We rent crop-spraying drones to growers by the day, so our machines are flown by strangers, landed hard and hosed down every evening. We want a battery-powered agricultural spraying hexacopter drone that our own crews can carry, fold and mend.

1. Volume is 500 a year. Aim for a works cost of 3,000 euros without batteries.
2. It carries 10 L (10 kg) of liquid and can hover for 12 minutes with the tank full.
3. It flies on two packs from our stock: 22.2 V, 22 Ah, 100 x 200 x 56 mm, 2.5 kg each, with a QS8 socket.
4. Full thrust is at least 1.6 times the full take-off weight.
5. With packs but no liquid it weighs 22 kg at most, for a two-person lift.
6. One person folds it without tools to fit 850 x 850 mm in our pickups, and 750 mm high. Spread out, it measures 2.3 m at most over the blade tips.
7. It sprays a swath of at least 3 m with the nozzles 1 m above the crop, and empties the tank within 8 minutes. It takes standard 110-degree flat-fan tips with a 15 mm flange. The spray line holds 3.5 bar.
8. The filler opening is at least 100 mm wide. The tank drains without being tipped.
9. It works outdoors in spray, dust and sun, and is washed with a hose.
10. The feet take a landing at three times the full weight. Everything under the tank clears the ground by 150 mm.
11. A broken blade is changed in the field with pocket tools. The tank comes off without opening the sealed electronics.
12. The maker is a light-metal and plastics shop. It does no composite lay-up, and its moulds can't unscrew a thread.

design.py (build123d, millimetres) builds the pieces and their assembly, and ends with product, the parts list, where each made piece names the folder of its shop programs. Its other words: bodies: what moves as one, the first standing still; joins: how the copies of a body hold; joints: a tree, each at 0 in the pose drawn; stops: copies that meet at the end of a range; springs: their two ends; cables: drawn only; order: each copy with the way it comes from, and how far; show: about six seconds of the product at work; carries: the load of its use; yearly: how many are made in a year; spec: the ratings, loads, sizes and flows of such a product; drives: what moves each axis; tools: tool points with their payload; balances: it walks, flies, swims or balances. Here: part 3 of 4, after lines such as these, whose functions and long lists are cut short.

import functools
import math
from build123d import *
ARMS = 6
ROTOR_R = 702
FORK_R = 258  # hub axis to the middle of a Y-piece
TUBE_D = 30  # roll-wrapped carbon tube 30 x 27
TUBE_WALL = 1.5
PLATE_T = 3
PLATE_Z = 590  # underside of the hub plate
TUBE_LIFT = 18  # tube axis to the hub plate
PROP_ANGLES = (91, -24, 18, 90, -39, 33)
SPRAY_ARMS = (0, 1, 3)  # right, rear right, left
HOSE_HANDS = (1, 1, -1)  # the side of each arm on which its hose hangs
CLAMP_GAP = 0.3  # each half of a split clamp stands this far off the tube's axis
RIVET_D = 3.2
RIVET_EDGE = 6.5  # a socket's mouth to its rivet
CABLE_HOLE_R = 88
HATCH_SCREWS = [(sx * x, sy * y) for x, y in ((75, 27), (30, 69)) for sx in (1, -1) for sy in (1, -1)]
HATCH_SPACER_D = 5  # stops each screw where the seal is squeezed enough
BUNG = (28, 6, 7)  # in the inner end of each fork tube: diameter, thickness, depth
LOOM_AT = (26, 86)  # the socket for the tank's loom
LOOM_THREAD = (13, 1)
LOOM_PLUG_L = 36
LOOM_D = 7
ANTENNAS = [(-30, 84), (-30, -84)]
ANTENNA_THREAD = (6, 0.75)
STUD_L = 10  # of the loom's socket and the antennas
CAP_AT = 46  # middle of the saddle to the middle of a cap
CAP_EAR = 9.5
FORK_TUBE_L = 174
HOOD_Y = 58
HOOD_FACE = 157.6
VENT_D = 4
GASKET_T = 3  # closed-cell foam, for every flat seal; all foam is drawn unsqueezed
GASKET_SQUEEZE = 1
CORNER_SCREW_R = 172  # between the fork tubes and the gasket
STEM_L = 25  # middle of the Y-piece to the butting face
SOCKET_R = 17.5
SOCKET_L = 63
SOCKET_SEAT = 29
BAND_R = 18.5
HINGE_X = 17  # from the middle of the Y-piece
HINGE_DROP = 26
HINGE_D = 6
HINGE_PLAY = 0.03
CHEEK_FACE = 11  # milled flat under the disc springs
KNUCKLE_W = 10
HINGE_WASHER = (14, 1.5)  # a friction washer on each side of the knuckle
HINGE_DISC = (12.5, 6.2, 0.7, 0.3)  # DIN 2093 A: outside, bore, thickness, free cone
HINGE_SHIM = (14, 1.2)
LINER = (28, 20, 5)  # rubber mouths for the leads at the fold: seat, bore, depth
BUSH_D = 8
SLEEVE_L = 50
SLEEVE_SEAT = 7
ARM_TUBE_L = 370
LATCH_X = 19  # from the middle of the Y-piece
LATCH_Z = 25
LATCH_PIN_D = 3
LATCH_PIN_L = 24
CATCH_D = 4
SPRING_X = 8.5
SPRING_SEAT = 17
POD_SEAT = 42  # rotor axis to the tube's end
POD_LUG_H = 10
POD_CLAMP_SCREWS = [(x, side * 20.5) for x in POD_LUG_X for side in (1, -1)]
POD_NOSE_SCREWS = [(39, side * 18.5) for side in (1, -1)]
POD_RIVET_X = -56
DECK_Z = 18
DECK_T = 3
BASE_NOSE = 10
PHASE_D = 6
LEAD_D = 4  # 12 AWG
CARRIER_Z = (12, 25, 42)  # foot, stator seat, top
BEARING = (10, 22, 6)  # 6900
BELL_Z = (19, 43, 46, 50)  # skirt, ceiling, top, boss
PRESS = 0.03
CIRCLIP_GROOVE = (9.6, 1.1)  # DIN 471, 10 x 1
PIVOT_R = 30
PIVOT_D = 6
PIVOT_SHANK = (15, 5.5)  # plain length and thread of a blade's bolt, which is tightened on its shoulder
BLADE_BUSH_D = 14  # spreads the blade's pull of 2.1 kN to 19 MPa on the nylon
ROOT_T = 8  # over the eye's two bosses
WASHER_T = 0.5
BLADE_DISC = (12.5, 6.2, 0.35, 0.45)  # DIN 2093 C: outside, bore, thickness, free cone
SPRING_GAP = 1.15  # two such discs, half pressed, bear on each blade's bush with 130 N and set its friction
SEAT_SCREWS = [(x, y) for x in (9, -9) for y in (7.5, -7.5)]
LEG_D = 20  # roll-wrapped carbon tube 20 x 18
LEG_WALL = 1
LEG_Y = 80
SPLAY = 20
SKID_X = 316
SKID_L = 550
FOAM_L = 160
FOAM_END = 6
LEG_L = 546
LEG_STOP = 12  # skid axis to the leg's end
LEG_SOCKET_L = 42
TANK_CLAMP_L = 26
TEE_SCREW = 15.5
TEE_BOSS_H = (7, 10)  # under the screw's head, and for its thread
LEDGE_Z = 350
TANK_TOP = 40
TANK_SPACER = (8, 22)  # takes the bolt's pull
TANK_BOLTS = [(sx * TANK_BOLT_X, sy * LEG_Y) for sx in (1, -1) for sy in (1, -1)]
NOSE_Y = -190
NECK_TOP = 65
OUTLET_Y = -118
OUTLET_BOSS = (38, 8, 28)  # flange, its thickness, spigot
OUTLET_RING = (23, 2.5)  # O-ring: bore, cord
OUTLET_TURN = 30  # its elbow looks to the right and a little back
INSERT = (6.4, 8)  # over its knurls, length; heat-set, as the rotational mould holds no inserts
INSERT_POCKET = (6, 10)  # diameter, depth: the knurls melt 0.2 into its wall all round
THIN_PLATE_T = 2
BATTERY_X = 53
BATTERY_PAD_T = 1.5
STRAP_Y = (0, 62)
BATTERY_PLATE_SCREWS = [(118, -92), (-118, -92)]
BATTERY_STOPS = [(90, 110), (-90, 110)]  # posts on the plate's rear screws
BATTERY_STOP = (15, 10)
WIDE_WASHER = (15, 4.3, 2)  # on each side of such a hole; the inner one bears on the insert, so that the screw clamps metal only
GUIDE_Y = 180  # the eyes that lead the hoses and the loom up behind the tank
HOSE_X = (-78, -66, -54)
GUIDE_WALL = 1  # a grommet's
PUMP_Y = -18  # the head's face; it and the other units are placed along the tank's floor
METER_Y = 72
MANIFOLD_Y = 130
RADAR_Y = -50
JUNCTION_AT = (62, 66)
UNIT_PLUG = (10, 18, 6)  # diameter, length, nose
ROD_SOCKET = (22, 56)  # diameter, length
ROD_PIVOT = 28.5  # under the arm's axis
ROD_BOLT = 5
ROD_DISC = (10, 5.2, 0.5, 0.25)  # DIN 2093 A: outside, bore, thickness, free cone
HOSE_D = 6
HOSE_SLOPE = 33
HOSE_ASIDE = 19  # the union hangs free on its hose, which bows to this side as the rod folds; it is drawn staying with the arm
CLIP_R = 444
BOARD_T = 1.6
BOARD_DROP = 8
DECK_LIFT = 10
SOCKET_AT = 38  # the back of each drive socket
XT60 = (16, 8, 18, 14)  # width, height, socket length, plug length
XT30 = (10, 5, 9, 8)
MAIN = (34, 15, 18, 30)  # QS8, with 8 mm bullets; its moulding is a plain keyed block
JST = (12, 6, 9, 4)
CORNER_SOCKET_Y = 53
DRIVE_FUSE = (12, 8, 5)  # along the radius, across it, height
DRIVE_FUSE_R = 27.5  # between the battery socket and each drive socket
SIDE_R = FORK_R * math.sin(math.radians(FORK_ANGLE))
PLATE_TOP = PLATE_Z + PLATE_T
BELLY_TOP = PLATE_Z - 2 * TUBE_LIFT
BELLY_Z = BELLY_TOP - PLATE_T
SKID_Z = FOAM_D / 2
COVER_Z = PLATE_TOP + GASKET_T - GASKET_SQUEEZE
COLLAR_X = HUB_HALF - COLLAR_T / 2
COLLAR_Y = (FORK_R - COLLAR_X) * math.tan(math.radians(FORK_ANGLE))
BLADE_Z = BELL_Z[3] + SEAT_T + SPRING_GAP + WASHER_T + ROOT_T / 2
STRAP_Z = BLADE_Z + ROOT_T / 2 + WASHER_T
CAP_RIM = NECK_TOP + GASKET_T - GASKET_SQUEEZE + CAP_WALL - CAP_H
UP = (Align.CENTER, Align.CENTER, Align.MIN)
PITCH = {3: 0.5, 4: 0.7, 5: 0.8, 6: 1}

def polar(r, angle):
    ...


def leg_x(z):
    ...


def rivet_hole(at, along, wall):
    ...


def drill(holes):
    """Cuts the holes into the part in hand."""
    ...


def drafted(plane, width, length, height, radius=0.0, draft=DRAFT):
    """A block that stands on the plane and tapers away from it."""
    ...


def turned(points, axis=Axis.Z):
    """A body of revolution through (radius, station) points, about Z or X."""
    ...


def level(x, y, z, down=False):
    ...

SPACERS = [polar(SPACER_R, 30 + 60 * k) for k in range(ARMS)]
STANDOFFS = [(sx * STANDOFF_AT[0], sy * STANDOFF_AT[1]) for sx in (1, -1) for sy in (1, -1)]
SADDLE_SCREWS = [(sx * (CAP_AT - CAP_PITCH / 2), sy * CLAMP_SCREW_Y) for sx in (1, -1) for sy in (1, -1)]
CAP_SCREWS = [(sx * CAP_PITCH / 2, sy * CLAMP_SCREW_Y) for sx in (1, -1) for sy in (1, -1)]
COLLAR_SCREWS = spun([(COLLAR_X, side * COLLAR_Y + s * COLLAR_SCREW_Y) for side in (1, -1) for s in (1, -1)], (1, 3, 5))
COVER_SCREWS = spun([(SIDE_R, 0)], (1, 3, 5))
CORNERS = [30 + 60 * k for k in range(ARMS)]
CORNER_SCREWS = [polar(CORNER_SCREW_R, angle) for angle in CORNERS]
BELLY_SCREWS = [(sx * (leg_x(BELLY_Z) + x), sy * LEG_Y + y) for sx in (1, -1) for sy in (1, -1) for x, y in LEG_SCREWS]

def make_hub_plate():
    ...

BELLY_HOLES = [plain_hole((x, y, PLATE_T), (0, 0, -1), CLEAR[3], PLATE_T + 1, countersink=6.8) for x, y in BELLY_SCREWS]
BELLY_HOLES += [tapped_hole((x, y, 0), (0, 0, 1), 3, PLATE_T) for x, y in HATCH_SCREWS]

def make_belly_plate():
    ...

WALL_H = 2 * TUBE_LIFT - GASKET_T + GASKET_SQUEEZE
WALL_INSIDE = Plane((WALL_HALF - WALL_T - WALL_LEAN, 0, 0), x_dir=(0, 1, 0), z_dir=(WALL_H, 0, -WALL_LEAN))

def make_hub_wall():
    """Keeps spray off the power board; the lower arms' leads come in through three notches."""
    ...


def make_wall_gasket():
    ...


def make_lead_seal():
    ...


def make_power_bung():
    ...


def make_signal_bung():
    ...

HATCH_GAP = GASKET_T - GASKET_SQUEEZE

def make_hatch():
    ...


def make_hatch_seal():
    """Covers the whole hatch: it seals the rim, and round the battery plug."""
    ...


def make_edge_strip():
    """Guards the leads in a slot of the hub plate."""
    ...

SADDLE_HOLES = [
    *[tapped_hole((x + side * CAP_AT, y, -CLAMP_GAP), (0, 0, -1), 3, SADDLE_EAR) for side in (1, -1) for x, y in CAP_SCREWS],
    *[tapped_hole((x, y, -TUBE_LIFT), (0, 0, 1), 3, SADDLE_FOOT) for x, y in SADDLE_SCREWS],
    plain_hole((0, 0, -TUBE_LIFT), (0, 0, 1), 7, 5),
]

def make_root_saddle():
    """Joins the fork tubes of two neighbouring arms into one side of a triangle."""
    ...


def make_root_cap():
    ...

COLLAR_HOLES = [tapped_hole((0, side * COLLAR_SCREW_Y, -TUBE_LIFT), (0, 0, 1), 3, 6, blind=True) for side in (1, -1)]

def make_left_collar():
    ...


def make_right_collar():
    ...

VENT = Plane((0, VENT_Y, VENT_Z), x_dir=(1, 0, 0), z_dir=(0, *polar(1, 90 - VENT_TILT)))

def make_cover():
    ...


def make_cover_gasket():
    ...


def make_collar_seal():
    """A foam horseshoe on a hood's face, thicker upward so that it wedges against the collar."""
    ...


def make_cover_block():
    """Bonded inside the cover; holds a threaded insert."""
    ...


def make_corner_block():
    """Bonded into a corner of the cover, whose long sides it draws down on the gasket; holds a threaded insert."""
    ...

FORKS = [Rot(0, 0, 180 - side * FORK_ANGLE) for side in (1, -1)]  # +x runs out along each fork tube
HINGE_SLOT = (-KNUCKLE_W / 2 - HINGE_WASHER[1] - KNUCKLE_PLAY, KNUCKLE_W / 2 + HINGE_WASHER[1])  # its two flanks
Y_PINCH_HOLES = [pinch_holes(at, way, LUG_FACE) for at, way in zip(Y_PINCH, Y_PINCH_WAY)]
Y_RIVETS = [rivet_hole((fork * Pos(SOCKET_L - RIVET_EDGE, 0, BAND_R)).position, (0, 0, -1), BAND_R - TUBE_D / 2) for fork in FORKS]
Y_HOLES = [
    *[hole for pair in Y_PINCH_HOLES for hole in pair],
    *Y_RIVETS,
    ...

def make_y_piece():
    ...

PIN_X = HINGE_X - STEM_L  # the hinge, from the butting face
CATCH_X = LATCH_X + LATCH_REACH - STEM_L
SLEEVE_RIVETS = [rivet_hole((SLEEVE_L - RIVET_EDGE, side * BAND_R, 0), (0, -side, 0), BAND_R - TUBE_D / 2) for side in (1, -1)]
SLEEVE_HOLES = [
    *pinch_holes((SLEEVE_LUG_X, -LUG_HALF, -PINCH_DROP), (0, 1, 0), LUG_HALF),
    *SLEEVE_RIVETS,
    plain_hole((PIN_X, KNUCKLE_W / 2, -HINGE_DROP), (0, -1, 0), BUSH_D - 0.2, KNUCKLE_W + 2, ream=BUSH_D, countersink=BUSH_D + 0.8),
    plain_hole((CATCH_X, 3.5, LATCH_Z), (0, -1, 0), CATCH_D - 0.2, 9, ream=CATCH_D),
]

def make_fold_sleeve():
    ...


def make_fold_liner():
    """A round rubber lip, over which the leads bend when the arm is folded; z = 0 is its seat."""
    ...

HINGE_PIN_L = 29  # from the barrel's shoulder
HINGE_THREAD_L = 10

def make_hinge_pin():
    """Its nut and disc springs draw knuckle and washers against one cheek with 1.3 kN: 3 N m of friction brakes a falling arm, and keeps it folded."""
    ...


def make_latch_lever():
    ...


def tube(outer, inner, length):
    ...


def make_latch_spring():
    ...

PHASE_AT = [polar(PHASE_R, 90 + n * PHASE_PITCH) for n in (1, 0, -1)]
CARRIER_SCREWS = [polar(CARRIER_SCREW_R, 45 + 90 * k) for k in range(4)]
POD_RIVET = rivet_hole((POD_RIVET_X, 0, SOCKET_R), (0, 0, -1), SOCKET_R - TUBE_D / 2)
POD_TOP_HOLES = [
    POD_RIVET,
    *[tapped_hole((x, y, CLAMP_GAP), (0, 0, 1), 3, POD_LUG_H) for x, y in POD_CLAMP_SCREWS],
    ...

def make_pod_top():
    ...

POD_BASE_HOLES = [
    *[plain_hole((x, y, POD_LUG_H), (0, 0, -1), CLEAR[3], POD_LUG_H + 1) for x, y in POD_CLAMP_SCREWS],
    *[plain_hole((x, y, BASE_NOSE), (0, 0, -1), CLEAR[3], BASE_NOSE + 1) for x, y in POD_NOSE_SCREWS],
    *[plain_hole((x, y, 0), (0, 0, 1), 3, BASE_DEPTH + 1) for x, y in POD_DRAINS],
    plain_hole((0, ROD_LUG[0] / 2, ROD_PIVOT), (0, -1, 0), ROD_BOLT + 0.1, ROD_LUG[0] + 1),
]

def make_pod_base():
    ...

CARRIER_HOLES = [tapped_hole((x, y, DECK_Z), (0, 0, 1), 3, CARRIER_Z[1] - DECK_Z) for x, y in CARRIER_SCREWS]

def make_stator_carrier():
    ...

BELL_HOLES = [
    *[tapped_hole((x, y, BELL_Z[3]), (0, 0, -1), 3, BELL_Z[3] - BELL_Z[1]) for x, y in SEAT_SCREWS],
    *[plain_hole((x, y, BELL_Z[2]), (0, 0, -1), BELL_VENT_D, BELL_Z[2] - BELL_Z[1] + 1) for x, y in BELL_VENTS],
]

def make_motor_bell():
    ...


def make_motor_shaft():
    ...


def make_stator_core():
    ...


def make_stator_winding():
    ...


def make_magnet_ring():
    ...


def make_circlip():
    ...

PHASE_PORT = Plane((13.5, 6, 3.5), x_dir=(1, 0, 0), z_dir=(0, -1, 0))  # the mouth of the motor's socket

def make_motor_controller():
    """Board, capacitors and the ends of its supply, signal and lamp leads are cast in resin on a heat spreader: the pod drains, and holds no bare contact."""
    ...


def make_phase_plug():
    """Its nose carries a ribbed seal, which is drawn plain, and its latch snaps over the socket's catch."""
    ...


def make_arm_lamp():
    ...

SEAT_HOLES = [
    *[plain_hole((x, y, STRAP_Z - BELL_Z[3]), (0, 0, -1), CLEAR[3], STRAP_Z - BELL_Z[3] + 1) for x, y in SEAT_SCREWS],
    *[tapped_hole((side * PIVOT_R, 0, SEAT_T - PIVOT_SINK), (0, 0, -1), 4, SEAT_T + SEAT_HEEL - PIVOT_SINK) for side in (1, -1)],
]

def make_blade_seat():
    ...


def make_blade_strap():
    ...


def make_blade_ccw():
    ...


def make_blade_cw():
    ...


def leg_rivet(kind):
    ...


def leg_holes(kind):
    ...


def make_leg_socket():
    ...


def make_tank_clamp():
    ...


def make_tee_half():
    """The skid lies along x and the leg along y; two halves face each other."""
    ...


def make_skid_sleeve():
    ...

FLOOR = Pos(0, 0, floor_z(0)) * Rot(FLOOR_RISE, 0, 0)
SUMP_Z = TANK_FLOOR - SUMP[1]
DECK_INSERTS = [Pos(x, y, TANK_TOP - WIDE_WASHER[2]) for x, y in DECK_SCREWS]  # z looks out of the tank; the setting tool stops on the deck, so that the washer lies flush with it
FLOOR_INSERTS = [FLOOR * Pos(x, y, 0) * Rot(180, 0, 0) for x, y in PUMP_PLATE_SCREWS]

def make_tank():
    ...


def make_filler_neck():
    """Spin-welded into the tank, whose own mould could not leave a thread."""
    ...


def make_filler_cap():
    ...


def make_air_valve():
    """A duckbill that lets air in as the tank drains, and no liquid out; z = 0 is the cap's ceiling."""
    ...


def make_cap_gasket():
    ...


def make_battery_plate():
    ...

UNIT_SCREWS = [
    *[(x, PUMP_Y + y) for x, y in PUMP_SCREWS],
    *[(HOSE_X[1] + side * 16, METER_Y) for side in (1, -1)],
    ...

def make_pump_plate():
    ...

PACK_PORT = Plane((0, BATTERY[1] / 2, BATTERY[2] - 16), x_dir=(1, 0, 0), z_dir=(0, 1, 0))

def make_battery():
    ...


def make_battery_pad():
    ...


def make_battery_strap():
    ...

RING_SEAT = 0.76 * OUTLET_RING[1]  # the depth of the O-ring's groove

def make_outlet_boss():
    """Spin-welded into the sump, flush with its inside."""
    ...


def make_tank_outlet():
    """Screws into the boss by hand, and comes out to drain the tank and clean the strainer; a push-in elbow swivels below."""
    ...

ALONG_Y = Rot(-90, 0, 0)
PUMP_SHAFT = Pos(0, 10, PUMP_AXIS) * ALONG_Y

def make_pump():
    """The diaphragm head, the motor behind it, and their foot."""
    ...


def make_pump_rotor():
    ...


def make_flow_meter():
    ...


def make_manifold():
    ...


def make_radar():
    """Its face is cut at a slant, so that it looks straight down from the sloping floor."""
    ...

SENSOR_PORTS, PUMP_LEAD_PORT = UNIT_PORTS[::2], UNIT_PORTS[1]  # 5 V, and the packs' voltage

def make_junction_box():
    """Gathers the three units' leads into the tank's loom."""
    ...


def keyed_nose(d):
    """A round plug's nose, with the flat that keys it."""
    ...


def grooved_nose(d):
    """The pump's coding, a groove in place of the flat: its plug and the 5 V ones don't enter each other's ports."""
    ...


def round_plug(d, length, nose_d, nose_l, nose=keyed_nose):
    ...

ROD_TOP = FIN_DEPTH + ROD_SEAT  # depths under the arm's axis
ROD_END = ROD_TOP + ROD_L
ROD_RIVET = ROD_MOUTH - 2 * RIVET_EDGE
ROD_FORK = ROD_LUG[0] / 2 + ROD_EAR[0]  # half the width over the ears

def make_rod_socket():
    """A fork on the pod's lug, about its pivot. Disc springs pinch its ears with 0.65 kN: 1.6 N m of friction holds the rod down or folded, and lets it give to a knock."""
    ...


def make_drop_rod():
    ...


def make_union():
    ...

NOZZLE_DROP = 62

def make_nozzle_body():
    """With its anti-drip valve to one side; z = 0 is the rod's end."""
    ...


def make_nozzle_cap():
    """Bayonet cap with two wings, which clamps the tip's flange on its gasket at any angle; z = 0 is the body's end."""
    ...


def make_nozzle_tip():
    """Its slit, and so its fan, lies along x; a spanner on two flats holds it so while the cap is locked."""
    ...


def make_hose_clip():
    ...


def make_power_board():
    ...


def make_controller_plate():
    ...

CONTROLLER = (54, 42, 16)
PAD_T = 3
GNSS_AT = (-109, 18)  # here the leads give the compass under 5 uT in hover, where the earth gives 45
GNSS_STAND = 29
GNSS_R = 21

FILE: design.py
RECEIVER_Y = -70


def make_damping_pad():
    return drafted(level(0, 0, 0), CONTROLLER[0] - 4, CONTROLLER[1] - 4, PAD_T, 3, draft=0)


def make_flight_controller():
    with BuildPart() as controller:
        Box(*CONTROLLER, align=UP)
        chamfer(controller.edges().filter_by(Axis.Z), 3)
        chamfer(controller.edges().group_by(Axis.Z)[-1], 1.5)
        with Locations((0, 0, 4)):  # a row of plugs at each end
            Box(CONTROLLER[0] + 12, 34, 8, align=UP)
    return controller.part


def make_gnss_puck():
    top = GNSS_STAND
    return turned([(0, 0), (7, 0), (7, 2), (4, 4), (4, top - 3), (9, top), (GNSS_R, top), (GNSS_R, top + 8), (GNSS_R - 4, top + 13), (0, top + 14)])


def make_antenna():
    """A whip on a bulkhead socket; z = 0 is the plate's underside."""
    r = ANTENNA_THREAD[0] / 2
    return turned([(0, STUD_L), (r, STUD_L), (r, 0), (5, 0), (5, -14), (4, -16), (3.2, -48), (2, -50), (0, -50)])


def make_loom_socket():
    r = LOOM_THREAD[0] / 2
    with BuildPart() as socket:
        add(turned([(0, STUD_L), (r, STUD_L), (r, 0), (9.5, 0), (9.5, -2), (0, -2)]))
        extrude(Plane.XY.offset(-2) * keyed_nose(9), amount=8, mode=Mode.SUBTRACT)
    return socket.part


def make_radio_receiver():
    return drafted(level(0, 0, 0), 34, 44, 13, 3, draft=2)


def xt_section(width, height):
    """The keyed outline of an XT connector: one end is bevelled."""
    with BuildSketch() as outline:
        Rectangle(width, height)
        chamfer(outline.vertices().group_by(Axis.X)[-1], height / 3)
    return outline.sketch


def xt_socket(size):
    width, height, length, _ = size
    with BuildPart() as socket:
        extrude(xt_section(width, height), amount=length)
        extrude(Plane.XY.offset(length) * xt_section(width - 2, height - 2), amount=-8, mode=Mode.SUBTRACT)
    return socket.part


def xt_plug(size):
    width, height, _, length = size
    with BuildPart() as plug:
        extrude(xt_section(width, height), amount=length)
        extrude(xt_section(width - 2 + PRESS, height - 2 + PRESS), amount=-8)
    return plug.part


# ================================================================ Standard parts
def screw_from(head, d, length, key, key_top):
    with BuildPart() as screw:
        add(turned([(0, -length), (0.38 * d, -length), (d / 2, 0.12 * d - length), *head]))
        with BuildSketch(Plane.XY.offset(key_top)):
            RegularPolygon(key / 2, 6, major_radius=False)
        extrude(amount=-0.4 * d, mode=Mode.SUBTRACT)
    return screw.part


def cap_screw(d, length):
    r, key = {3: (2.75, 2.5), 4: (3.5, 3), 5: (4.25, 4)}[d]
    return screw_from([(d / 2, 0), (r, 0), (r, 0.9 * d), (0.9 * r, d), (0, d)], d, length, key, d)


def button_screw(d, length):
    r, high = 0.95 * d, 0.55 * d
    return screw_from([(d / 2, 0), (r, 0), (r, 0.15 * high), (0.9 * r, 0.4 * high), (0.42 * r, high), (0, high)], d, length, 0.62 * d, high)


def sunk_screw(d, length):
    return screw_from([(d / 2, -0.62 * d), (1.12 * d, 0), (0, 0)], d, length, 2, 0)


def tapping_screw(d, length):
    with BuildPart() as screw:
        add(turned([(0, -length), (0.3, -length), (d / 2, 0.8 * d - length), (d / 2, 0), (2.75, 0), (2.75, 1.4), (1.8, 2.4), (0, 2.4)]))
        with Locations((0, 0, 2.4)):
            Box(3, 0.7, 3, mode=Mode.SUBTRACT)
            Box(0.7, 3, 3, mode=Mode.SUBTRACT)
    return screw.part


def make_blade_bolt():
    (top, length), r = PIVOT_SHANK, (PIVOT_D - HINGE_PLAY) / 2
    return screw_from([(2, 0), (r, 0), (r, top), (4.5, top), (4.5, top + 2.2), (4.2, top + 2.5), (0, top + 2.5)], 4, length, 2.5, top + 2.5)


def grooved_pin(d, length):
    r = (d + PRESS) / 2  # three raised grooves grip the hole; they are drawn as a plain oversize
    return turned([(0, 0), (0.4 * d, 0), (r, 0.1 * d), (r, length - 0.1 * d), (0.4 * d, length), (0, length)])


def dowel_pin(d, length):
    return turned([(0, 0), (0.4 * d, 0), (d / 2, 0.1 * d), (d / 2, length - 0.1 * d), (0.4 * d, length), (0, length)])


def panel_nut(d, flats, height):
    with BuildPart() as nut:
        with BuildSketch():
            RegularPolygon(flats / 2, 6, major_radius=False)
            Circle(d / 2, mode=Mode.SUBTRACT)
        extrude(amount=height)
    return nut.part


def lock_nut(d):
    flats, body, height = {5: (8, 4.7, 6.2), 6: (10, 5.2, 7)}[d]
    r, c = flats / 2, flats / 16
    with BuildPart() as nut:
        add(panel_nut(d, flats, height))
        add(turned([(0, 0), (r, 0), (1.16 * r, c), (1.16 * r, body - c), (r, body), (0.94 * r, body), (0.8 * r, height), (0, height)]), mode=Mode.INTERSECT)
    return nut.part


def disc_spring(size, left=0.25):
    """As fitted, with this share of its cone left."""
    outside, bore, thick, cone = size
    return turned([(outside / 2, 0), (outside / 2, thick), (bore / 2, thick + left * cone), (bore / 2, left * cone)])


def disc_stack(size):
    """The height of two nested discs, as fitted."""
    return 2 * size[2] + size[3] / 4


def blind_rivet(grip):
    """As set, with the mandrel's head in its bulb."""
    r, back = RIVET_D / 2, -grip - 0.15
    return turned([(0, 0.4), (1, 0.4), (1, 1.3), (2.2, 1.05), (3.35, 0.45), (3.35, 0), (r, 0), (r, back), (2.3, back - 0.7), (2.2, back - 1.8), (1.5, back - 3.8), (0, back - 3.8)])


def frame_tube(d, wall, length, rivets=()):
    """Bought cut, with its ends chamfered. A rivet's hole (station, angle) is drilled through the fitting, on the fixture that clocks the joint."""
    with BuildPart() as pipe:
        add(tube(d, d - 2 * wall, length))
        chamfer([edge for edge in pipe.edges().filter_by(GeomType.CIRCLE) if edge.radius > d / 2 - wall / 2], 0.4)
        drill([rivet_hole((*polar(d / 2, angle), z), (*polar(-1, angle), 0), wall) for z, angle in rivets])
    return pipe.part


def make_hub_spacer():
    with BuildPart() as post:
        with BuildSketch():
            RegularPolygon(4, 6, major_radius=False)
            Circle(2, mode=Mode.SUBTRACT)
        extrude(amount=2 * TUBE_LIFT)
    return post.part


HEXAGON_STANDOFF_M = 3  # thread, major diameter
HEXAGON_STANDOFF_L = 8  # length
HEXAGON_STANDOFF_AF = 5.5  # width across flats
HEXAGON_STANDOFF_DEPTH = 4.0  # thread depth from each end; half of L where it runs right through


def make_hexagon_standoff_standoff():
    up = (Align.CENTER, Align.CENTER, Align.MIN)
    with BuildPart() as standoff:
        Cylinder(0.59 * HEXAGON_STANDOFF_AF, HEXAGON_STANDOFF_L, align=up)
        chamfer(standoff.edges().filter_by(GeomType.CIRCLE), 0.08 * HEXAGON_STANDOFF_AF)  # turned ends, which cut the hexagon's corners
        with BuildSketch():
            RegularPolygon(HEXAGON_STANDOFF_AF / 2, 6, major_radius=False, rotation=30)
        extrude(amount=HEXAGON_STANDOFF_L, mode=Mode.INTERSECT)
        with Locations((0, 0, 0), (0, 0, HEXAGON_STANDOFF_L - HEXAGON_STANDOFF_DEPTH)):
            Cylinder(HEXAGON_STANDOFF_M / 2, HEXAGON_STANDOFF_DEPTH, align=up, mode=Mode.SUBTRACT)  # threads, at their major diameter
    return standoff.part


HEXAGON_STANDOFF_MALE_M = 3  # both threads, major diameter
HEXAGON_STANDOFF_MALE_PITCH = 0.5  # thread pitch
HEXAGON_STANDOFF_MALE_L = 10  # length of the hexagon, the height that it gives
HEXAGON_STANDOFF_MALE_STUD = 6  # stud length
HEXAGON_STANDOFF_MALE_AF = 5.5  # width across flats
HEXAGON_STANDOFF_MALE_DEPTH = 6  # female thread depth


def make_hexagon_standoff_male_standoff():
    up, down = (Align.CENTER, Align.CENTER, Align.MIN), (Align.CENTER, Align.CENTER, Align.MAX)
    with BuildPart() as standoff:
        Cylinder(0.59 * HEXAGON_STANDOFF_MALE_AF, HEXAGON_STANDOFF_MALE_L, align=up)
        chamfer(standoff.edges().filter_by(GeomType.CIRCLE), 0.08 * HEXAGON_STANDOFF_MALE_AF)  # turned ends, which cut the hexagon's corners
        with BuildSketch():
            RegularPolygon(HEXAGON_STANDOFF_MALE_AF / 2, 6, major_radius=False, rotation=30)
        extrude(amount=HEXAGON_STANDOFF_MALE_L, mode=Mode.INTERSECT)
        with Locations((0, 0, HEXAGON_STANDOFF_MALE_L)):
            Cylinder(HEXAGON_STANDOFF_MALE_M / 2, HEXAGON_STANDOFF_MALE_DEPTH, align=down, mode=Mode.SUBTRACT)  # female thread, at its major diameter
        Cylinder(HEXAGON_STANDOFF_MALE_M / 2 - 0.65 * HEXAGON_STANDOFF_MALE_PITCH, 1.5 * HEXAGON_STANDOFF_MALE_PITCH, align=down)  # undercut
        with Locations((0, 0, -1.5 * HEXAGON_STANDOFF_MALE_PITCH)):
            Cylinder(HEXAGON_STANDOFF_MALE_M / 2, HEXAGON_STANDOFF_MALE_STUD - 1.5 * HEXAGON_STANDOFF_MALE_PITCH, align=down)  # stud
        chamfer(standoff.edges().group_by(Axis.Z)[0], 0.6 * HEXAGON_STANDOFF_MALE_PITCH)
    return standoff.part


def make_tank_insert():
    """Drawn to the pocket's size: the crests of its opposed knurls lie beyond that, melted into the wall."""
    r, length = (INSERT_POCKET[0] + PRESS) / 2, INSERT[1]
    return turned([(2, 0), (r, 0), (r, -length), (2, -length)])


def o_ring(bore, cord):
    return Torus((bore + cord) / 2, cord / 2)


def grommet(hole, bore, wall):
    lip, rim = 1.5, hole / 2 + 1.5
    return turned([(bore / 2, -lip), (hole / 2, -lip), (rim, -0.4), (rim, 0), (hole / 2, 0), (hole / 2, wall), (rim, wall), (rim, wall + 0.4), (hole / 2, wall + lip), (bore / 2, wall + lip)])


def make_vent_plug():
    return turned([(0.8, 0.8), (3, 0.8), (3, 0), (VENT_D / 2, 0), (VENT_D / 2, -4), (0.8, -4)])


# ================================================================ Where everything stands
FLIP = Rot(180, 0, 0)
ALONG_X = Rot(0, 90, 0)
ALL = range(ARMS)
UPPER, LOWER = (1, 3, 5), (0, 2, 4)  # the arms above and below the hub plate
CLOCKWISE = UPPER


def axis_z(upper):
    return PLATE_TOP + TUBE_LIFT if upper else PLATE_Z - TUBE_LIFT


def facing(at, out):
    """A screw's place: its head looks toward out."""
    return Plane(at, z_dir=out).location


ARM = [Rot(0, 0, 60 * k) * Pos(0, 0, axis_z(k in UPPER)) for k in ALL]
FORK = [arm * Pos(FORK_R, 0, 0) for arm in ARM]
SLEEVE = [fork * Pos(STEM_L, 0, 0) for fork in FORK]
POD = [arm * Pos(ROTOR_R, 0, 0) for arm in ARM]
ROTOR = [Pos(pod.position) * Rot(0, 0, angle) for pod, angle in zip(POD, PROP_ANGLES)]
BLADE = [[rotor * Rot(0, 0, turn) * Pos(PIVOT_R, 0, BLADE_Z) for turn in (0, 180)] for rotor in ROTOR]
SADDLE = [Rot(0, 0, 60 * k) * Pos(SIDE_R, 0, axis_z(k in LOWER)) * Rot(0, 0, 90) * (Rot() if k in LOWER else FLIP) for k in ALL]  # a saddle lies opposite an arm of the other level
CAP = [saddle * Pos(side * CAP_AT, 0, 0) for saddle in SADDLE for side in (1, -1)]
SPRAY = [POD[k] for k in SPRAY_ARMS]
ROD = [pod * Pos(0, 0, -ROD_PIVOT) for pod in SPRAY]
TIP = [Pos(pod.position) * Pos(0, 0, -ROD_END - NOZZLE_DROP) for pod in SPRAY]  # every fan lies along x, across the line of flight, whichever way its arm points
HOSE_WAY = Vector(-math.cos(math.radians(HOSE_SLOPE)), 0, math.sin(math.radians(HOSE_SLOPE)))
HOSE_KNEE = [Vector(-3, hand * HOSE_ASIDE, -106) for hand in HOSE_HANDS]  # under the pod
UNION = [pod * facing(knee + HOSE_WAY * 18, HOSE_WAY) for pod, knee in zip(SPRAY, HOSE_KNEE)]
HINGE = [fork * Pos(HINGE_X, 0, -HINGE_DROP) * ALONG_Y for fork in FORK]
BUNGS = [[FORK[k] * fork * Plane((SOCKET_SEAT + FORK_TUBE_L - BUNG[2] - BUNG[1], 0, 0), x_dir=(0, 1 if k in UPPER else -1, 0), z_dir=(1, 0, 0)).location for k in ALL] for fork in FORKS]  # power, signal
SIDES = (Rot(), Rot(0, 0, 180))  # right and left
LEG_SOCKET = [side * Pos(leg_x(BELLY_Z), y, BELLY_Z) * Rot(0, -SPLAY, 0) * FLIP for side in SIDES for y in (LEG_Y, -LEG_Y)]
TANK_CLAMP = [side * Pos(leg_x(LEDGE_Z), y, LEDGE_Z) * Rot(0, -SPLAY, 0) * Rot(0, 0, 180) for side in SIDES for y in (LEG_Y, -LEG_Y)]
LEG_PLACES = (("socket", LEG_SOCKET), ("clamp", TANK_CLAMP))
FOOT = [side * Pos(SKID_X, y, SKID_Z) * Rot(0, -SPLAY, 0) for side in SIDES for y in (LEG_Y, -LEG_Y)]
TEE = [foot * Plane((0, 0, 0), x_dir=(0, way, 0), z_dir=(way, 0, 0)).location for foot in FOOT for way in (1, -1)]
SKID = [side * Pos(SKID_X, 0, SKID_Z) for side in SIDES]
FOAM = [skid * Rot(-90 * way, 0, 0) * Pos(0, 0, SKID_L / 2 + FOAM_END - FOAM_L) for skid in SKID for way in (1, -1)]
TANK = Pos(0, 0, LEDGE_Z)
BATTERY_PLATE_Z = LEDGE_Z + TANK_TOP
BATTERY_PLATE_TOP = BATTERY_PLATE_Z + THIN_PLATE_T
BATTERY_Z = BATTERY_PLATE_TOP + BATTERY_PAD_T
OUTLET = TANK * Pos(0, OUTLET_Y, SUMP_Z) * Rot(0, 0, OUTLET_TURN)
UNDER = TANK * FLOOR * Pos(0, 0, -WIDE_WASHER[2] - PLATE_T)  # the pump plate's underside
HANGING = Rot(0, 180, 0)
PUMP = UNDER * Pos(0, PUMP_Y, 0) * HANGING
JUNCTION_BOX = UNDER * Pos(*JUNCTION_AT) * HANGING
FILLER_Z = LEDGE_Z + NECK_TOP + GASKET_T - GASKET_SQUEEZE
BOARD = Pos(0, 0, PLATE_Z - BOARD_DROP) * FLIP  # its parts hang down
BOARD_FACE = PLATE_Z - BOARD_DROP - BOARD_T
DRIVE_SOCKET = [Rot(0, 0, 60 * k) * Pos(SOCKET_AT, 0, BOARD_FACE - XT60[1] / 2) * Plane((0, 0, 0), x_dir=(0, 1, 0), z_dir=(1, 0, 0)).location for k in ALL]
BATTERY_SOCKET = Pos(0, 0, BOARD_FACE) * FLIP
PUMP_SOCKET = Pos(0, CORNER_SOCKET_Y, BOARD_FACE) * HANGING  # upright, over the hatch; its bevelled end is minus
SUPPLY_SOCKET = Pos(0, -CORNER_SOCKET_Y, BOARD_FACE) * FLIP
PACK = [Pos(side * BATTERY_X, 0, BATTERY_Z) for side in (1, -1)]
WALL = Pos(0, 0, PLATE_Z - WALL_H)
HATCH_Z = BELLY_Z - HATCH_GAP - THIN_PLATE_T
DECK_Z_TOP = PLATE_TOP + DECK_LIFT + THIN_PLATE_T

if __name__ == "__main__":
    y_piece, sleeve, lever, hinge_pin, spring = make_y_piece(), make_fold_sleeve(), make_latch_lever(), make_hinge_pin(), make_latch_spring()
    saddle, root_cap, left_collar, right_collar, block = make_root_saddle(), make_root_cap(), make_left_collar(), make_right_collar(), make_cover_block()
    pod_top, pod_base, controller, lamp = make_pod_top(), make_pod_base(), make_motor_controller(), make_arm_lamp()
    carrier, core, winding, magnets, bell, shaft = make_stator_carrier(), make_stator_core(), make_stator_winding(), make_magnet_ring(), make_motor_bell(), make_motor_shaft()
    seat, strap, blade_cw, blade_ccw, blade_bolt = make_blade_seat(), make_blade_strap(), make_blade_cw(), make_blade_ccw(), make_blade_bolt()
    leg_socket, tank_clamp, tee, foam = make_leg_socket(), make_tank_clamp(), make_tee_half(), make_skid_sleeve()
    rod_socket, rod, union, nozzle, nozzle_cap, nozzle_tip, hose_clip = make_rod_socket(), make_drop_rod(), make_union(), make_nozzle_body(), make_nozzle_cap(), make_nozzle_tip(), make_hose_clip()
    battery, battery_strap, tank_insert, circlip, liner = make_battery(), make_battery_strap(), make_tank_insert(), make_circlip(), make_fold_liner()
    fork_tube = frame_tube(TUBE_D, TUBE_WALL, FORK_TUBE_L, [(SOCKET_L - RIVET_EDGE - SOCKET_SEAT, 180)])
    arm_tube = frame_tube(TUBE_D, TUBE_WALL, ARM_TUBE_L, [*[(SLEEVE_L - RIVET_EDGE - SLEEVE_SEAT, angle) for angle in (90, 270)], (ARM_TUBE_L + POD_SEAT + POD_RIVET_X, 180)])
    along_leg = lambda z: (z - SKID_Z) / math.cos(math.radians(SPLAY)) - LEG_STOP
    leg = frame_tube(LEG_D, LEG_WALL, LEG_L, [(along_leg(BELLY_Z) - LEG_SOCKET_L + RIVET_EDGE, 270), (along_leg(LEDGE_Z) + TANK_CLAMP_L - RIVET_EDGE, 270)])
    skid, band_rivet, rivet = frame_tube(LEG_D, LEG_WALL, SKID_L), blind_rivet(BAND_R - TUBE_D / 2 + TUBE_WALL), blind_rivet(SOCKET_R - TUBE_D / 2 + TUBE_WALL)
    inner_ring, outer_ring, shim = tube(13.8, BEARING[0], BEARING[2]), tube(BEARING[1], 14.2, BEARING[2]), tube(13, BEARING[0], BELL_Z[1] - CARRIER_Z[2])
    bush, blade_washer, tank_washer, insert = tube(BUSH_D, HINGE_D, KNUCKLE_W), tube(22, 6.2, WASHER_T), tube(20, 5.3, 1.2), turned([(1.5, 0), (2, 0), (2, -5), (1.5, -5)])
    hinge_washer, hinge_shim, hinge_disc, hinge_nut = tube(HINGE_WASHER[0], 6.2, HINGE_WASHER[1]), tube(HINGE_SHIM[0], 6.4, HINGE_SHIM[1]), disc_spring(HINGE_DISC), lock_nut(HINGE_D)
    rod_bolt, rod_washer, rod_disc, rod_nut = button_screw(ROD_BOLT, 25), tube(10, 5.3, 1), disc_spring(ROD_DISC), lock_nut(ROD_BOLT)
    latch_pin, catch_pin, blade_disc = dowel_pin(LATCH_PIN_D, LATCH_PIN_L), grooved_pin(CATCH_D, 16), disc_spring(BLADE_DISC, 0.5)
    spacer, board_post, deck_post = make_hub_spacer(), make_hexagon_standoff_standoff(), make_hexagon_standoff_male_standoff()
    m3x8, m3x16, m3x25, m4x10, m5x30 = cap_screw(3, 8), cap_screw(3, 16), cap_screw(3, 25), cap_screw(4, 10), cap_screw(5, 30)
    button_m3x5, button_m3x6, button_m3x8, button_m4x12, button_m4x20 = (button_screw(*size) for size in ((3, 5), (3, 6), (3, 8), (4, 12), (4, 20)))
    sunk_m3x8, sunk_m3x14, tapping = sunk_screw(3, 8), sunk_screw(3, 14), tapping_screw(2.9, 16)
    battery_plug, drive_socket, drive_plug, phase_plug, unit_plug = xt_plug(MAIN), xt_socket(XT60), xt_plug(XT60), make_phase_plug(), round_plug(*UNIT_PLUG[:2], UNIT_PLUG[0] - 3, UNIT_PLUG[2])
    phase_grommet, guide_grommet, battery_pad = grommet(PHASE_D, LEAD_D, DECK_T), grommet(HOSE_D + 2 * GUIDE_WALL, HOSE_D, THIN_PLATE_T), make_battery_pad()
    edge_strip, lead_seal, collar_seal, blade_bush = make_edge_strip(), make_lead_seal(), make_collar_seal(), tube(BLADE_BUSH_D, PIVOT_D, ROOT_T)
    power_bung, signal_bung, antenna, antenna_nut = make_power_bung(), make_signal_bung(), make_antenna(), panel_nut(ANTENNA_THREAD[0], 8, 2)
    wide_washer, corner_block, pump_lead_plug = tube(*WIDE_WASHER), make_corner_block(), round_plug(*UNIT_PLUG[:2], UNIT_PLUG[0] - 3, UNIT_PLUG[2], grooved_nose)
    tank_spacer, hatch_spacer, battery_stop = tube(TANK_SPACER[0], 5.3, TANK_SPACER[1]), tube(HATCH_SPACER_D, 3.2, HATCH_GAP), tube(BATTERY_STOP[0], 4.3, BATTERY_STOP[1])
    drive_fuse = drafted(level(0, 0, 0), *DRIVE_FUSE, draft=0)
    bearing_z = (CARRIER_Z[0], CARRIER_Z[2] - BEARING[2])
    pinch = lambda hole: facing(Vector(hole["at"]) + Vector(hole["along"]) * 0.14, -Vector(hole["along"]))
    riveted = lambda hole: facing(hole["at"], -Vector(hole["along"]))

    assembly = Compound(children=[
        Pos(0, 0, PLATE_Z) * make_hub_plate(),  # Hub plate-1
        *[at * saddle for at in SADDLE],  # Root saddle
        *[at * Pos(x, y, -TUBE_LIFT - PLATE_T) * FLIP * m3x8 for at in SADDLE for x, y in SADDLE_SCREWS],  # Saddle screw
        *[at * root_cap for at in CAP],  # Root cap
        *[at * Pos(x, y, CLAMP_GAP + CAP_EAR) * m3x16 for at in CAP for x, y in CAP_SCREWS],  # Root screw
        *[ARM[k] * Pos(COLLAR_X, COLLAR_Y, 0) * left_collar for k in UPPER],  # Left collar
        *[ARM[k] * Pos(COLLAR_X, -COLLAR_Y, 0) * right_collar for k in UPPER],  # Right collar
        *[Pos(x, y, PLATE_Z) * FLIP * button_m3x8 for x, y in COLLAR_SCREWS],  # Collar screw
        *[Pos(x, y, BELLY_TOP) * spacer for x, y in SPACERS],  # Hub spacer
        *[Pos(x, y, z) * turn * m4x10 for z, turn in ((PLATE_TOP, Rot()), (BELLY_Z, FLIP)) for x, y in SPACERS],  # Spacer screw
        Pos(0, 0, BELLY_Z) * make_belly_plate(),  # Belly plate-1
        *[Rot(0, 0, 60 * k) * Pos(CABLE_HOLE_R, 0, PLATE_Z) * edge_strip for k in ALL],  # Edge strip
        WALL * make_hub_wall(),  # Hub wall-1
        *[Rot(0, 0, 60 * k) * WALL * WALL_INSIDE.location * Pos(0, 0, -GASKET_T) * lead_seal for k in UPPER],  # Lead seal
        Pos(0, 0, BELLY_TOP) * make_wall_gasket(),  # Wall gasket-1
        Pos(0, 0, HATCH_Z) * make_hatch(),  # Hatch-1
        Pos(0, 0, BELLY_Z - HATCH_GAP) * make_hatch_seal(),  # Hatch seal-1
        *[Pos(x, y, BELLY_Z - HATCH_GAP) * hatch_spacer for x, y in HATCH_SCREWS],  # Hatch spacer
        *[Pos(x, y, HATCH_Z) * FLIP * button_m3x8 for x, y in HATCH_SCREWS],  # Hatch screw
        Pos(0, 0, PLATE_TOP) * make_cover_gasket(),  # Cover gasket-1
        Pos(0, 0, COVER_Z) * make_cover(),  # Cover-1
        *[Rot(0, 0, 60 * k) * Pos(HOOD_FACE - GASKET_SQUEEZE / 2, side * HOOD_Y, COVER_Z) * collar_seal for k in UPPER for side in (1, -1)],  # Collar seal
        Pos(0, 0, COVER_Z) * VENT.location * make_vent_plug(),  # Cover vent-1
        *[Rot(0, 0, 60 * k) * Pos(SIDE_R, 0, PLATE_TOP) * block for k in UPPER],  # Cover block
        *[Rot(0, 0, angle) * Pos(CORNER_SCREW_R, 0, PLATE_TOP) * corner_block for angle in CORNERS],  # Corner block
        *[Pos(x, y, PLATE_TOP) * FLIP * insert for x, y in COVER_SCREWS + CORNER_SCREWS],  # Cover insert
        *[Pos(x, y, PLATE_Z) * FLIP * m3x8 for x, y in COVER_SCREWS + CORNER_SCREWS],  # Cover screw

        *[at * y_piece for at in FORK],  # Y-piece
        *[at * fork * Pos(SOCKET_SEAT, 0, 0) * ALONG_X * fork_tube for at in FORK for fork in FORKS],  # Fork tube
        *[at * pinch(hole) * sunk_m3x14 for at in FORK for hole, _ in Y_PINCH_HOLES],  # Fork pinch screw
        *[at * riveted(hole) * band_rivet for at in FORK for hole in Y_RIVETS],  # Fork rivet
        *[at * power_bung for at in BUNGS[0]],  # Power bung
        *[at * signal_bung for at in BUNGS[1]],  # Signal bung
        *[at * sleeve for at in SLEEVE],  # Fold sleeve
        *[at * pinch(SLEEVE_HOLES[0]) * sunk_m3x14 for at in SLEEVE],  # Sleeve pinch screw
        *[at * riveted(hole) * band_rivet for at in SLEEVE for hole in SLEEVE_RIVETS],  # Sleeve rivet
        *[at * facing((side * LINER[2], 0, 0), (-side, 0, 0)) * liner for at in SLEEVE for side in (-1, 1)],  # Fold liner
        *[at * Pos(PIN_X, -KNUCKLE_W / 2, -HINGE_DROP) * ALONG_Y * bush for at in SLEEVE],  # Hinge bush
        *[at * Pos(0, 0, -HINGE_SLOT[1]) * hinge_pin for at in HINGE],  # Hinge pin
        *[at * Pos(0, 0, z) * hinge_washer for at in HINGE for z in (-HINGE_SLOT[1], KNUCKLE_W / 2)],  # Hinge friction washer
        *[at * Pos(0, 0, CHEEK_FACE) * hinge_shim for at in HINGE],  # Hinge washer
        *[at * Pos(0, 0, CHEEK_FACE + HINGE_SHIM[1] + n * HINGE_DISC[2]) * hinge_disc for at in HINGE for n in (0, 1)],  # Hinge disc spring
        *[at * Pos(0, 0, CHEEK_FACE + HINGE_SHIM[1] + disc_stack(HINGE_DISC)) * hinge_nut for at in HINGE],  # Hinge nut
        *[at * Pos(LATCH_X, 0, LATCH_Z) * lever for at in FORK],  # Latch lever
        *[at * Pos(LATCH_X, -LATCH_PIN_L / 2, LATCH_Z) * ALONG_Y * latch_pin for at in FORK],  # Latch pin
        *[at * Pos(SPRING_X, 0, SPRING_SEAT) * spring for at in FORK],  # Latch spring
        *[at * Pos(CATCH_X, -8, LATCH_Z) * ALONG_Y * catch_pin for at in SLEEVE],  # Catch pin
        *[at * Pos(SLEEVE_SEAT, 0, 0) * ALONG_X * arm_tube for at in SLEEVE],  # Arm tube

        *[at * pod_top for at in POD],  # Pod top
        *[at * riveted(POD_RIVET) * rivet for at in POD],  # Pod rivet
        *[at * FLIP * pod_base for at in POD],  # Pod base
        *[at * Pos(x, y, -POD_LUG_H) * FLIP * m3x16 for at in POD for x, y in POD_CLAMP_SCREWS],  # Pod clamp screw
        *[at * Pos(x, y, -BASE_NOSE) * FLIP * m3x16 for at in POD for x, y in POD_NOSE_SCREWS],  # Pod nose screw
        *[at * controller for at in POD],  # Motor controller

        *[at * PHASE_PORT.location * phase_plug for at in POD],  # Phase plug
        *[at * FLIP * lamp for at in POD],  # Arm lamp
        *[at * Pos(x, y, DECK_Z - DECK_T) * phase_grommet for at in POD for x, y in PHASE_AT],  # Phase grommet
        *[at * carrier for at in POD],  # Stator carrier
        *[at * Pos(x, y, DECK_Z - DECK_T) * FLIP * m3x8 for at in POD for x, y in CARRIER_SCREWS],  # Motor screw with thread lock
        *[at * Pos(0, 0, CARRIER_Z[1]) * core for at in POD],  # Motor stator
        *[at * Pos(0, 0, CARRIER_Z[1]) * winding for at in POD],  # Motor winding
        *[at * Pos(0, 0, z) * outer_ring for at in POD for z in bearing_z],  # Bearing outer ring
        *[at * Pos(0, 0, z) * inner_ring for at in ROTOR for z in bearing_z],  # Bearing inner ring
        *[at * Pos(0, 0, CARRIER_Z[1]) * magnets for at in ROTOR],  # Motor magnet ring
        *[at * bell for at in ROTOR],  # Motor bell
        *[at * shaft for at in ROTOR],  # Motor shaft
        *[at * Pos(0, 0, CARRIER_Z[2]) * shim for at in ROTOR],  # Shaft shim
        *[at * Pos(0, 0, CARRIER_Z[0] - CIRCLIP_GROOVE[1]) * circlip for at in ROTOR],  # Shaft circlip
        *[at * Pos(0, 0, BELL_Z[3]) * seat for at in ROTOR],  # Blade seat
        *[at * Pos(0, 0, STRAP_Z) * strap for at in ROTOR],  # Blade strap
        *[at * Pos(x, y, STRAP_Z + PLATE_T) * m3x25 for at in ROTOR for x, y in SEAT_SCREWS],  # Propeller screw with thread lock
        *[at * Pos(0, 0, STRAP_Z + PLATE_T - BLADE_Z - PIVOT_SHANK[0]) * blade_bolt for pair in BLADE for at in pair],  # Blade bolt
        *[at * Pos(0, 0, -ROOT_T / 2) * blade_bush for pair in BLADE for at in pair],  # Blade bush
        *[at * Pos(0, 0, z) * blade_washer for pair in BLADE for at in pair for z in (-ROOT_T / 2 - WASHER_T, ROOT_T / 2)],  # Blade washer
        *[at * Pos(0, 0, z - ROOT_T / 2 - WASHER_T) * turn * blade_disc for pair in BLADE for at in pair for z, turn in ((-SPRING_GAP, Rot()), (0, FLIP))],  # Blade disc spring
        *[at * blade_cw for k in CLOCKWISE for at in BLADE[k]],  # Propeller blade CW
        *[at * blade_ccw for k in LOWER for at in BLADE[k]],  # Propeller blade CCW

        *[at * leg_socket for at in LEG_SOCKET],  # Leg socket
        *[Pos(x, y, BELLY_TOP - 0.04) * sunk_m3x8 for x, y in BELLY_SCREWS],  # Leg socket screw
        *[at * pinch(leg_holes(kind)[1]) * sunk_m3x14 for kind, places in LEG_PLACES for at in places],  # Leg pinch screw
        *[at * riveted(leg_rivet(kind)) * rivet for kind, places in LEG_PLACES for at in places],  # Leg rivet
        *[at * Pos(0, 0, LEG_STOP) * leg for at in FOOT],  # Leg
        *[at * tee for at in TEE],  # Tee half
        *[at * Pos(TEE_SCREW, TEE_SCREW, TEE_BOSS_H[0]) * tapping for at in TEE],  # Tee screw
        *[at * Pos(0, -SKID_L / 2, 0) * ALONG_Y * skid for at in SKID],  # Skid
        *[at * foam for at in FOAM],  # Skid sleeve
        *[at * tank_clamp for at in TANK_CLAMP],  # Tank clamp

        TANK * make_tank(),  # Tank-1
        TANK * Pos(0, NOSE_Y, 0) * make_filler_neck(),  # Filler neck-1
        *[TANK * Pos(x, y, 0) * FLIP * tank_spacer for x, y in TANK_BOLTS],  # Tank spacer
        *[TANK * Pos(x, y, -TANK_SPACER[1]) * FLIP * tank_washer for x, y in TANK_BOLTS],  # Tank washer
        *[TANK * Pos(x, y, -TANK_SPACER[1] - 1.2) * FLIP * m5x30 for x, y in TANK_BOLTS],  # Tank bolt with thread lock
        TANK * Pos(0, NOSE_Y, CAP_RIM) * make_filler_cap(),  # Filler cap-1
        Pos(0, NOSE_Y, FILLER_Z - GASKET_T) * make_cap_gasket(),  # Cap gasket-1
        Pos(0, NOSE_Y, FILLER_Z) * make_air_valve(),  # Air valve-1
        *[TANK * at * tank_insert for at in DECK_INSERTS + FLOOR_INSERTS],  # Tank insert
        Pos(0, 0, BATTERY_PLATE_Z) * make_battery_plate(),  # Battery plate-1
        *[at * wide_washer for at in (*[TANK * seated for seated in DECK_INSERTS], *[Pos(x, y, BATTERY_PLATE_TOP) for x, y in BATTERY_PLATE_SCREWS])],  # Battery plate washer
        *[Pos(x, y, BATTERY_PLATE_TOP + WIDE_WASHER[2]) * button_m4x12 for x, y in BATTERY_PLATE_SCREWS],  # Battery plate screw
        *[Pos(x, y, BATTERY_PLATE_TOP) * battery_stop for x, y in BATTERY_STOPS],  # Battery stop
        *[Pos(x, y, BATTERY_PLATE_TOP + BATTERY_STOP[1]) * button_m4x20 for x, y in BATTERY_STOPS],  # Battery stop screw
        *[Pos(x, GUIDE_Y, BATTERY_PLATE_Z) * guide_grommet for x in HOSE_X],  # Guide grommet
        Pos(LOOM_AT[0], GUIDE_Y, BATTERY_PLATE_Z) * grommet(LOOM_D + 2 * GUIDE_WALL, LOOM_D, THIN_PLATE_T),  # Loom grommet-1
        *[at * Pos(0, 0, -BATTERY_PAD_T) * battery_pad for at in PACK],  # Battery pad
        *[at * battery for at in PACK],  # Battery
        *[Pos(0, y, BATTERY_PLATE_Z) * battery_strap for y in STRAP_Y],  # Battery strap
        OUTLET * make_outlet_boss(),  # Outlet boss-1
        OUTLET * Pos(0, 0, OUTLET_RING[1] / 2 - OUTLET_BOSS[1] - RING_SEAT) * o_ring(*OUTLET_RING),  # Outlet O-ring-1
        OUTLET * make_tank_outlet(),  # Tank outlet-1
        UNDER * make_pump_plate(),  # Pump plate-1
        *[TANK * at * Pos(0, 0, z) * wide_washer for z in (0, WIDE_WASHER[2] + PLATE_T) for at in FLOOR_INSERTS],  # Pump plate washer
        *[TANK * at * Pos(0, 0, 2 * WIDE_WASHER[2] + PLATE_T) * button_m4x12 for at in FLOOR_INSERTS],  # Pump plate screw
        PUMP * make_pump(),  # Pump motor-1
        PUMP * PUMP_SHAFT * make_pump_rotor(),  # Pump rotor-1
        UNDER * Pos(HOSE_X[1], METER_Y, 0) * HANGING * make_flow_meter(),  # Flow meter-1
        UNDER * Pos(HOSE_X[1], MANIFOLD_Y, 0) * HANGING * make_manifold(),  # Manifold-1
        UNDER * Pos(0, RADAR_Y, 0) * HANGING * make_radar(),  # Terrain radar-1
        JUNCTION_BOX * make_junction_box(),  # Junction box-1
        *[JUNCTION_BOX * port.location * unit_plug for port in SENSOR_PORTS],  # Unit plug
        JUNCTION_BOX * PUMP_LEAD_PORT.location * pump_lead_plug,  # Pump lead plug-1
        *[UNDER * Pos(x, y, -3) * FLIP * button_m3x6 for x, y in UNIT_SCREWS],  # Unit screw

        *[at * rod_socket for at in ROD],  # Rod socket
        *[at * facing((0, -ROD_FORK - 1, 0), (0, -1, 0)) * rod_bolt for at in ROD],  # Rod bolt
        *[at * Pos(0, y, 0) * ALONG_Y * rod_washer for at in ROD for y in (-ROD_FORK - 1, ROD_FORK)],  # Rod washer
        *[at * Pos(0, ROD_FORK + 1 + n * ROD_DISC[2], 0) * ALONG_Y * rod_disc for at in ROD for n in (0, 1)],  # Rod disc spring
        *[at * Pos(0, ROD_FORK + 1 + disc_stack(ROD_DISC), 0) * ALONG_Y * rod_nut for at in ROD],  # Rod nut
        *[at * Pos(0, 0, -ROD_TOP) * Rot(0, 0, -90 * hand) * FLIP * rod for at, hand in zip(SPRAY, HOSE_HANDS)],  # Drop rod
        *[at * facing((0, ROD_SOCKET[0] / 2, -ROD_RIVET), (0, 1, 0)) * rivet for at in SPRAY],  # Rod rivet
        *[at * union for at in UNION],  # Hose union
        *[at * Pos(0, 0, -ROD_END) * nozzle for at in SPRAY],  # Nozzle body
        *[at * Pos(0, 0, -ROD_END - NOZZLE_DROP) * nozzle_cap for at in SPRAY],  # Nozzle cap
        *[at * nozzle_tip for at in TIP],  # Nozzle tip
        *[ARM[k] * Pos(CLIP_R, 0, 0) * Plane.YZ.location * hose_clip for k in SPRAY_ARMS],  # Hose clip

        BOARD * make_power_board(),  # Power board-1
        *[Pos(x, y, PLATE_Z - BOARD_DROP) * board_post for x, y in STANDOFFS],  # Board standoff
        *[Pos(x, y, PLATE_TOP) * deck_post for x, y in STANDOFFS],  # Controller standoff
        *[Pos(x, y, z) * turn * button_m3x5 for z, turn in ((BOARD_FACE, FLIP), (DECK_Z_TOP, Rot())) for x, y in STANDOFFS],  # Board screw
        *[at * drive_socket for at in DRIVE_SOCKET],  # Drive socket
        *[Rot(0, 0, 60 * k) * Pos(DRIVE_FUSE_R, 0, BOARD_FACE) * FLIP * drive_fuse for k in ALL],  # Drive fuse
        *[at * Pos(0, 0, XT60[2]) * drive_plug for at in DRIVE_SOCKET],  # Drive plug
        BATTERY_SOCKET * xt_socket(MAIN),  # Battery socket-1
        *[at * battery_plug for at in (BATTERY_SOCKET * Pos(0, 0, MAIN[2]), *[pack * PACK_PORT.location for pack in PACK])],  # Battery plug
        PUMP_SOCKET * xt_socket(XT30),  # Pump socket-1
        PUMP_SOCKET * Pos(0, 0, XT30[2]) * xt_plug(XT30),  # Pump plug-1
        SUPPLY_SOCKET * xt_socket(JST),  # Avionics socket-1
        SUPPLY_SOCKET * Pos(0, 0, JST[2]) * xt_plug(JST),  # Avionics plug-1
        Pos(*LOOM_AT, BELLY_Z) * make_loom_socket(),  # Loom socket-1
        Pos(*LOOM_AT, BELLY_TOP) * panel_nut(LOOM_THREAD[0], 17, 3),  # Loom socket nut-1
        Pos(*LOOM_AT, BELLY_Z - 2) * FLIP * round_plug(18, LOOM_PLUG_L, 9, 8),  # Loom plug-1
        *[Pos(x, y, BELLY_Z) * antenna for x, y in ANTENNAS],  # Antenna
        *[Pos(x, y, BELLY_TOP) * antenna_nut for x, y in ANTENNAS],  # Antenna nut
        Pos(0, 0, PLATE_TOP + DECK_LIFT) * make_controller_plate(),  # Controller plate-1
        Pos(0, 0, DECK_Z_TOP) * make_damping_pad(),  # Damping pad-1
        Pos(0, 0, DECK_Z_TOP + PAD_T) * make_flight_controller(),  # Flight controller-1
        Pos(*GNSS_AT, PLATE_TOP) * make_gnss_puck(),  # Satellite receiver-1
        Pos(0, RECEIVER_Y, DECK_Z_TOP) * make_radio_receiver(),  # Radio receiver-1
    ])


# ================================================================ The product
def of(name, k=0, each=1):
    """The names of the k-th set of a piece's copies."""
    return [f"{name}-{k * each + i + 1}" for i in range(each)]


def one(name, k=0):
    return of(name, k)[0]


def spot(at, x=0.0, y=0.0, z=0.0):
    return [round(v, 3) for v in (at * Pos(x, y, z)).position]


def way(at, x=0.0, y=0.0, z=0.0):
    return [round(v, 5) for v in (at * Pos(x, y, z)).position - at.position]


def made(folder, material, finish, **more):
    return dict(folder=folder, material=material, finish=finish, **more)


def bought(name, material, finish, grams, **more):
    return dict(bought=name, material=material, finish=finish, grams=grams, **more)


def standard(name):
    return dict(bought=name, material="stainless steel A2", finish="blackened steel")


def thread(male, d, start, end, pitch=None):
    return {"male": male, "d": d, "pitch": pitch or PITCH[d], "from": list(start), "to": list(end)}


def tapped(holes):
    return [thread(False, h["tap"], *[Vector(h["at"]) + Vector(h["along"]) * depth for depth in (h.get("thread_from", 0), h["tap_depth"])]) for h in holes if "tap" in h]


def carbon_tube(d, wall, length):
    return bought(f"carbon fibre tube {d} x {d - 2 * wall:g}, roll-wrapped, cut to {length}", "carbon fibre composite", "#333436 plastic", round(math.pi * (d - wall) * wall * length * 0.00155, 1))


ALU, DIE_CAST, NYLON = "aluminium 6061-T6", "aluminium A380", "PA6-GF30"
GREY, BLACK, ORANGE = "#47484a paint", "black anodised", "#f8531a"
MOTOR = "frameless brushless outrunner motor 6215, 150 KV, 24 slots, 28 poles, 44.4 V 1950 W"
PUMP_UNIT = "brushless motor 44.4 V 60 W with its controller and diaphragm pump head, 5 L/min, 3.5 bar, IP67"
NOZZLE = "spray nozzle body with anti-drip valve, bayonet cap and flat-fan tip 110-015"

RIVET = "stainless blind rivet 3.2 x 8, dome, grip 3 to 5"
LOOM_SOCKET = "sealed circular panel socket SP13 with its nut, 9 pins, 125 V, 3 A, IP68"
ANTENNA = "whip antenna 2.4 GHz on a sealed bulkhead socket with its nut"

# "foam" is closed-cell EPDM, and in the cap polyethylene. Every screw in metal is set with medium thread lock; the pinch screws and those in the tank's inserts are tightened to 0.7 N m, and the blade bolts to 2 N m.
# Carbon tubes and rivets go into the castings wet with insulating jointing compound, which fills the play and keeps spray out of the joint.
PIECES = {
    "Hub plate": made("hub_plate", ALU, ORANGE + " paint"),
    "Belly plate": made("belly_plate", ALU, BLACK, threads=tapped(BELLY_HOLES)),
    "Hub wall": made("hub_wall", "ASA", ORANGE + " plastic"),
    "Wall gasket": made("wall_gasket", "foam", "black foam"),
    "Lead seal": made("lead_seal", "foam", "black foam"),
    "Hatch": made("hatch", ALU, BLACK),
    "Hatch seal": made("hatch_seal", "foam", "black foam"),
    "Power bung": made("power_bung", "foam", "black foam"),
    "Signal bung": made("signal_bung", "foam", "black foam"),
    "Root saddle": made("root_saddle", ALU, BLACK, threads=tapped(SADDLE_HOLES)),
    "Root cap": made("root_cap", ALU, BLACK),
    "Left collar": made("left_collar", ALU, "aluminium", threads=tapped(COLLAR_HOLES)),
    "Right collar": made("right_collar", ALU, "aluminium", threads=tapped(COLLAR_HOLES)),
    "Cover": made("cover", "ASA", ORANGE + " plastic"),
    "Cover gasket": made("cover_gasket", "foam", ORANGE + " foam"),
    "Collar seal": made("collar_seal", "foam", ORANGE + " foam"),
    "Cover block": made("cover_block", "ASA", ORANGE + " plastic"),
    "Corner block": made("corner_block", "ASA", ORANGE + " plastic"),
    "Y-piece": made("y_piece", "aluminium A356", GREY, threads=tapped(Y_HOLES)),
    "Fold sleeve": made("fold_sleeve", DIE_CAST, GREY, threads=tapped(SLEEVE_HOLES)),
    "Fold liner": made("fold_liner", "rubber EPDM", "black rubber"),
    "Hinge pin": made("hinge_pin", "stainless steel 420", "stainless steel", threads=[thread(True, HINGE_D, (0, 0, HINGE_PIN_L), (0, 0, HINGE_PIN_L - HINGE_THREAD_L))]),
    "Latch lever": made("latch_lever", "stainless steel 420", GREY),
    "Latch spring": made("latch_spring", "stainless steel 304", "stainless steel"),
    "Pod top": made("pod_top", DIE_CAST, GREY, threads=tapped(POD_TOP_HOLES)),
    "Pod base": made("pod_base", DIE_CAST, GREY, threads=tapped(POD_BASE_HOLES)),
    "Stator carrier": made("stator_carrier", ALU, "aluminium", threads=tapped(CARRIER_HOLES)),
    "Motor bell": made("motor_bell", ALU, "#505153 anodised", threads=tapped(BELL_HOLES)),
    "Motor shaft": made("motor_shaft", "stainless steel 420", "stainless steel"),
    "Blade seat": made("blade_seat", ALU, BLACK, threads=tapped(SEAT_HOLES)),
    "Blade strap": made("blade_strap", ALU, BLACK),
    "Propeller blade CW": made("blade_cw", NYLON, "#141414 plastic"),
    "Propeller blade CCW": made("blade_ccw", NYLON, "#141414 plastic"),
    "Leg socket": made("leg_socket", DIE_CAST, GREY, threads=tapped(leg_holes("socket"))),
    "Tank clamp": made("tank_clamp", DIE_CAST, GREY, threads=tapped(leg_holes("clamp"))),
    "Tee half": made("tee_half", NYLON, "#47484a plastic"),
    "Skid sleeve": made("skid_sleeve", "foam", "#6e6b60 foam"),
    "Tank": made("tank", "HDPE", "#e4e1e2 plastic"),
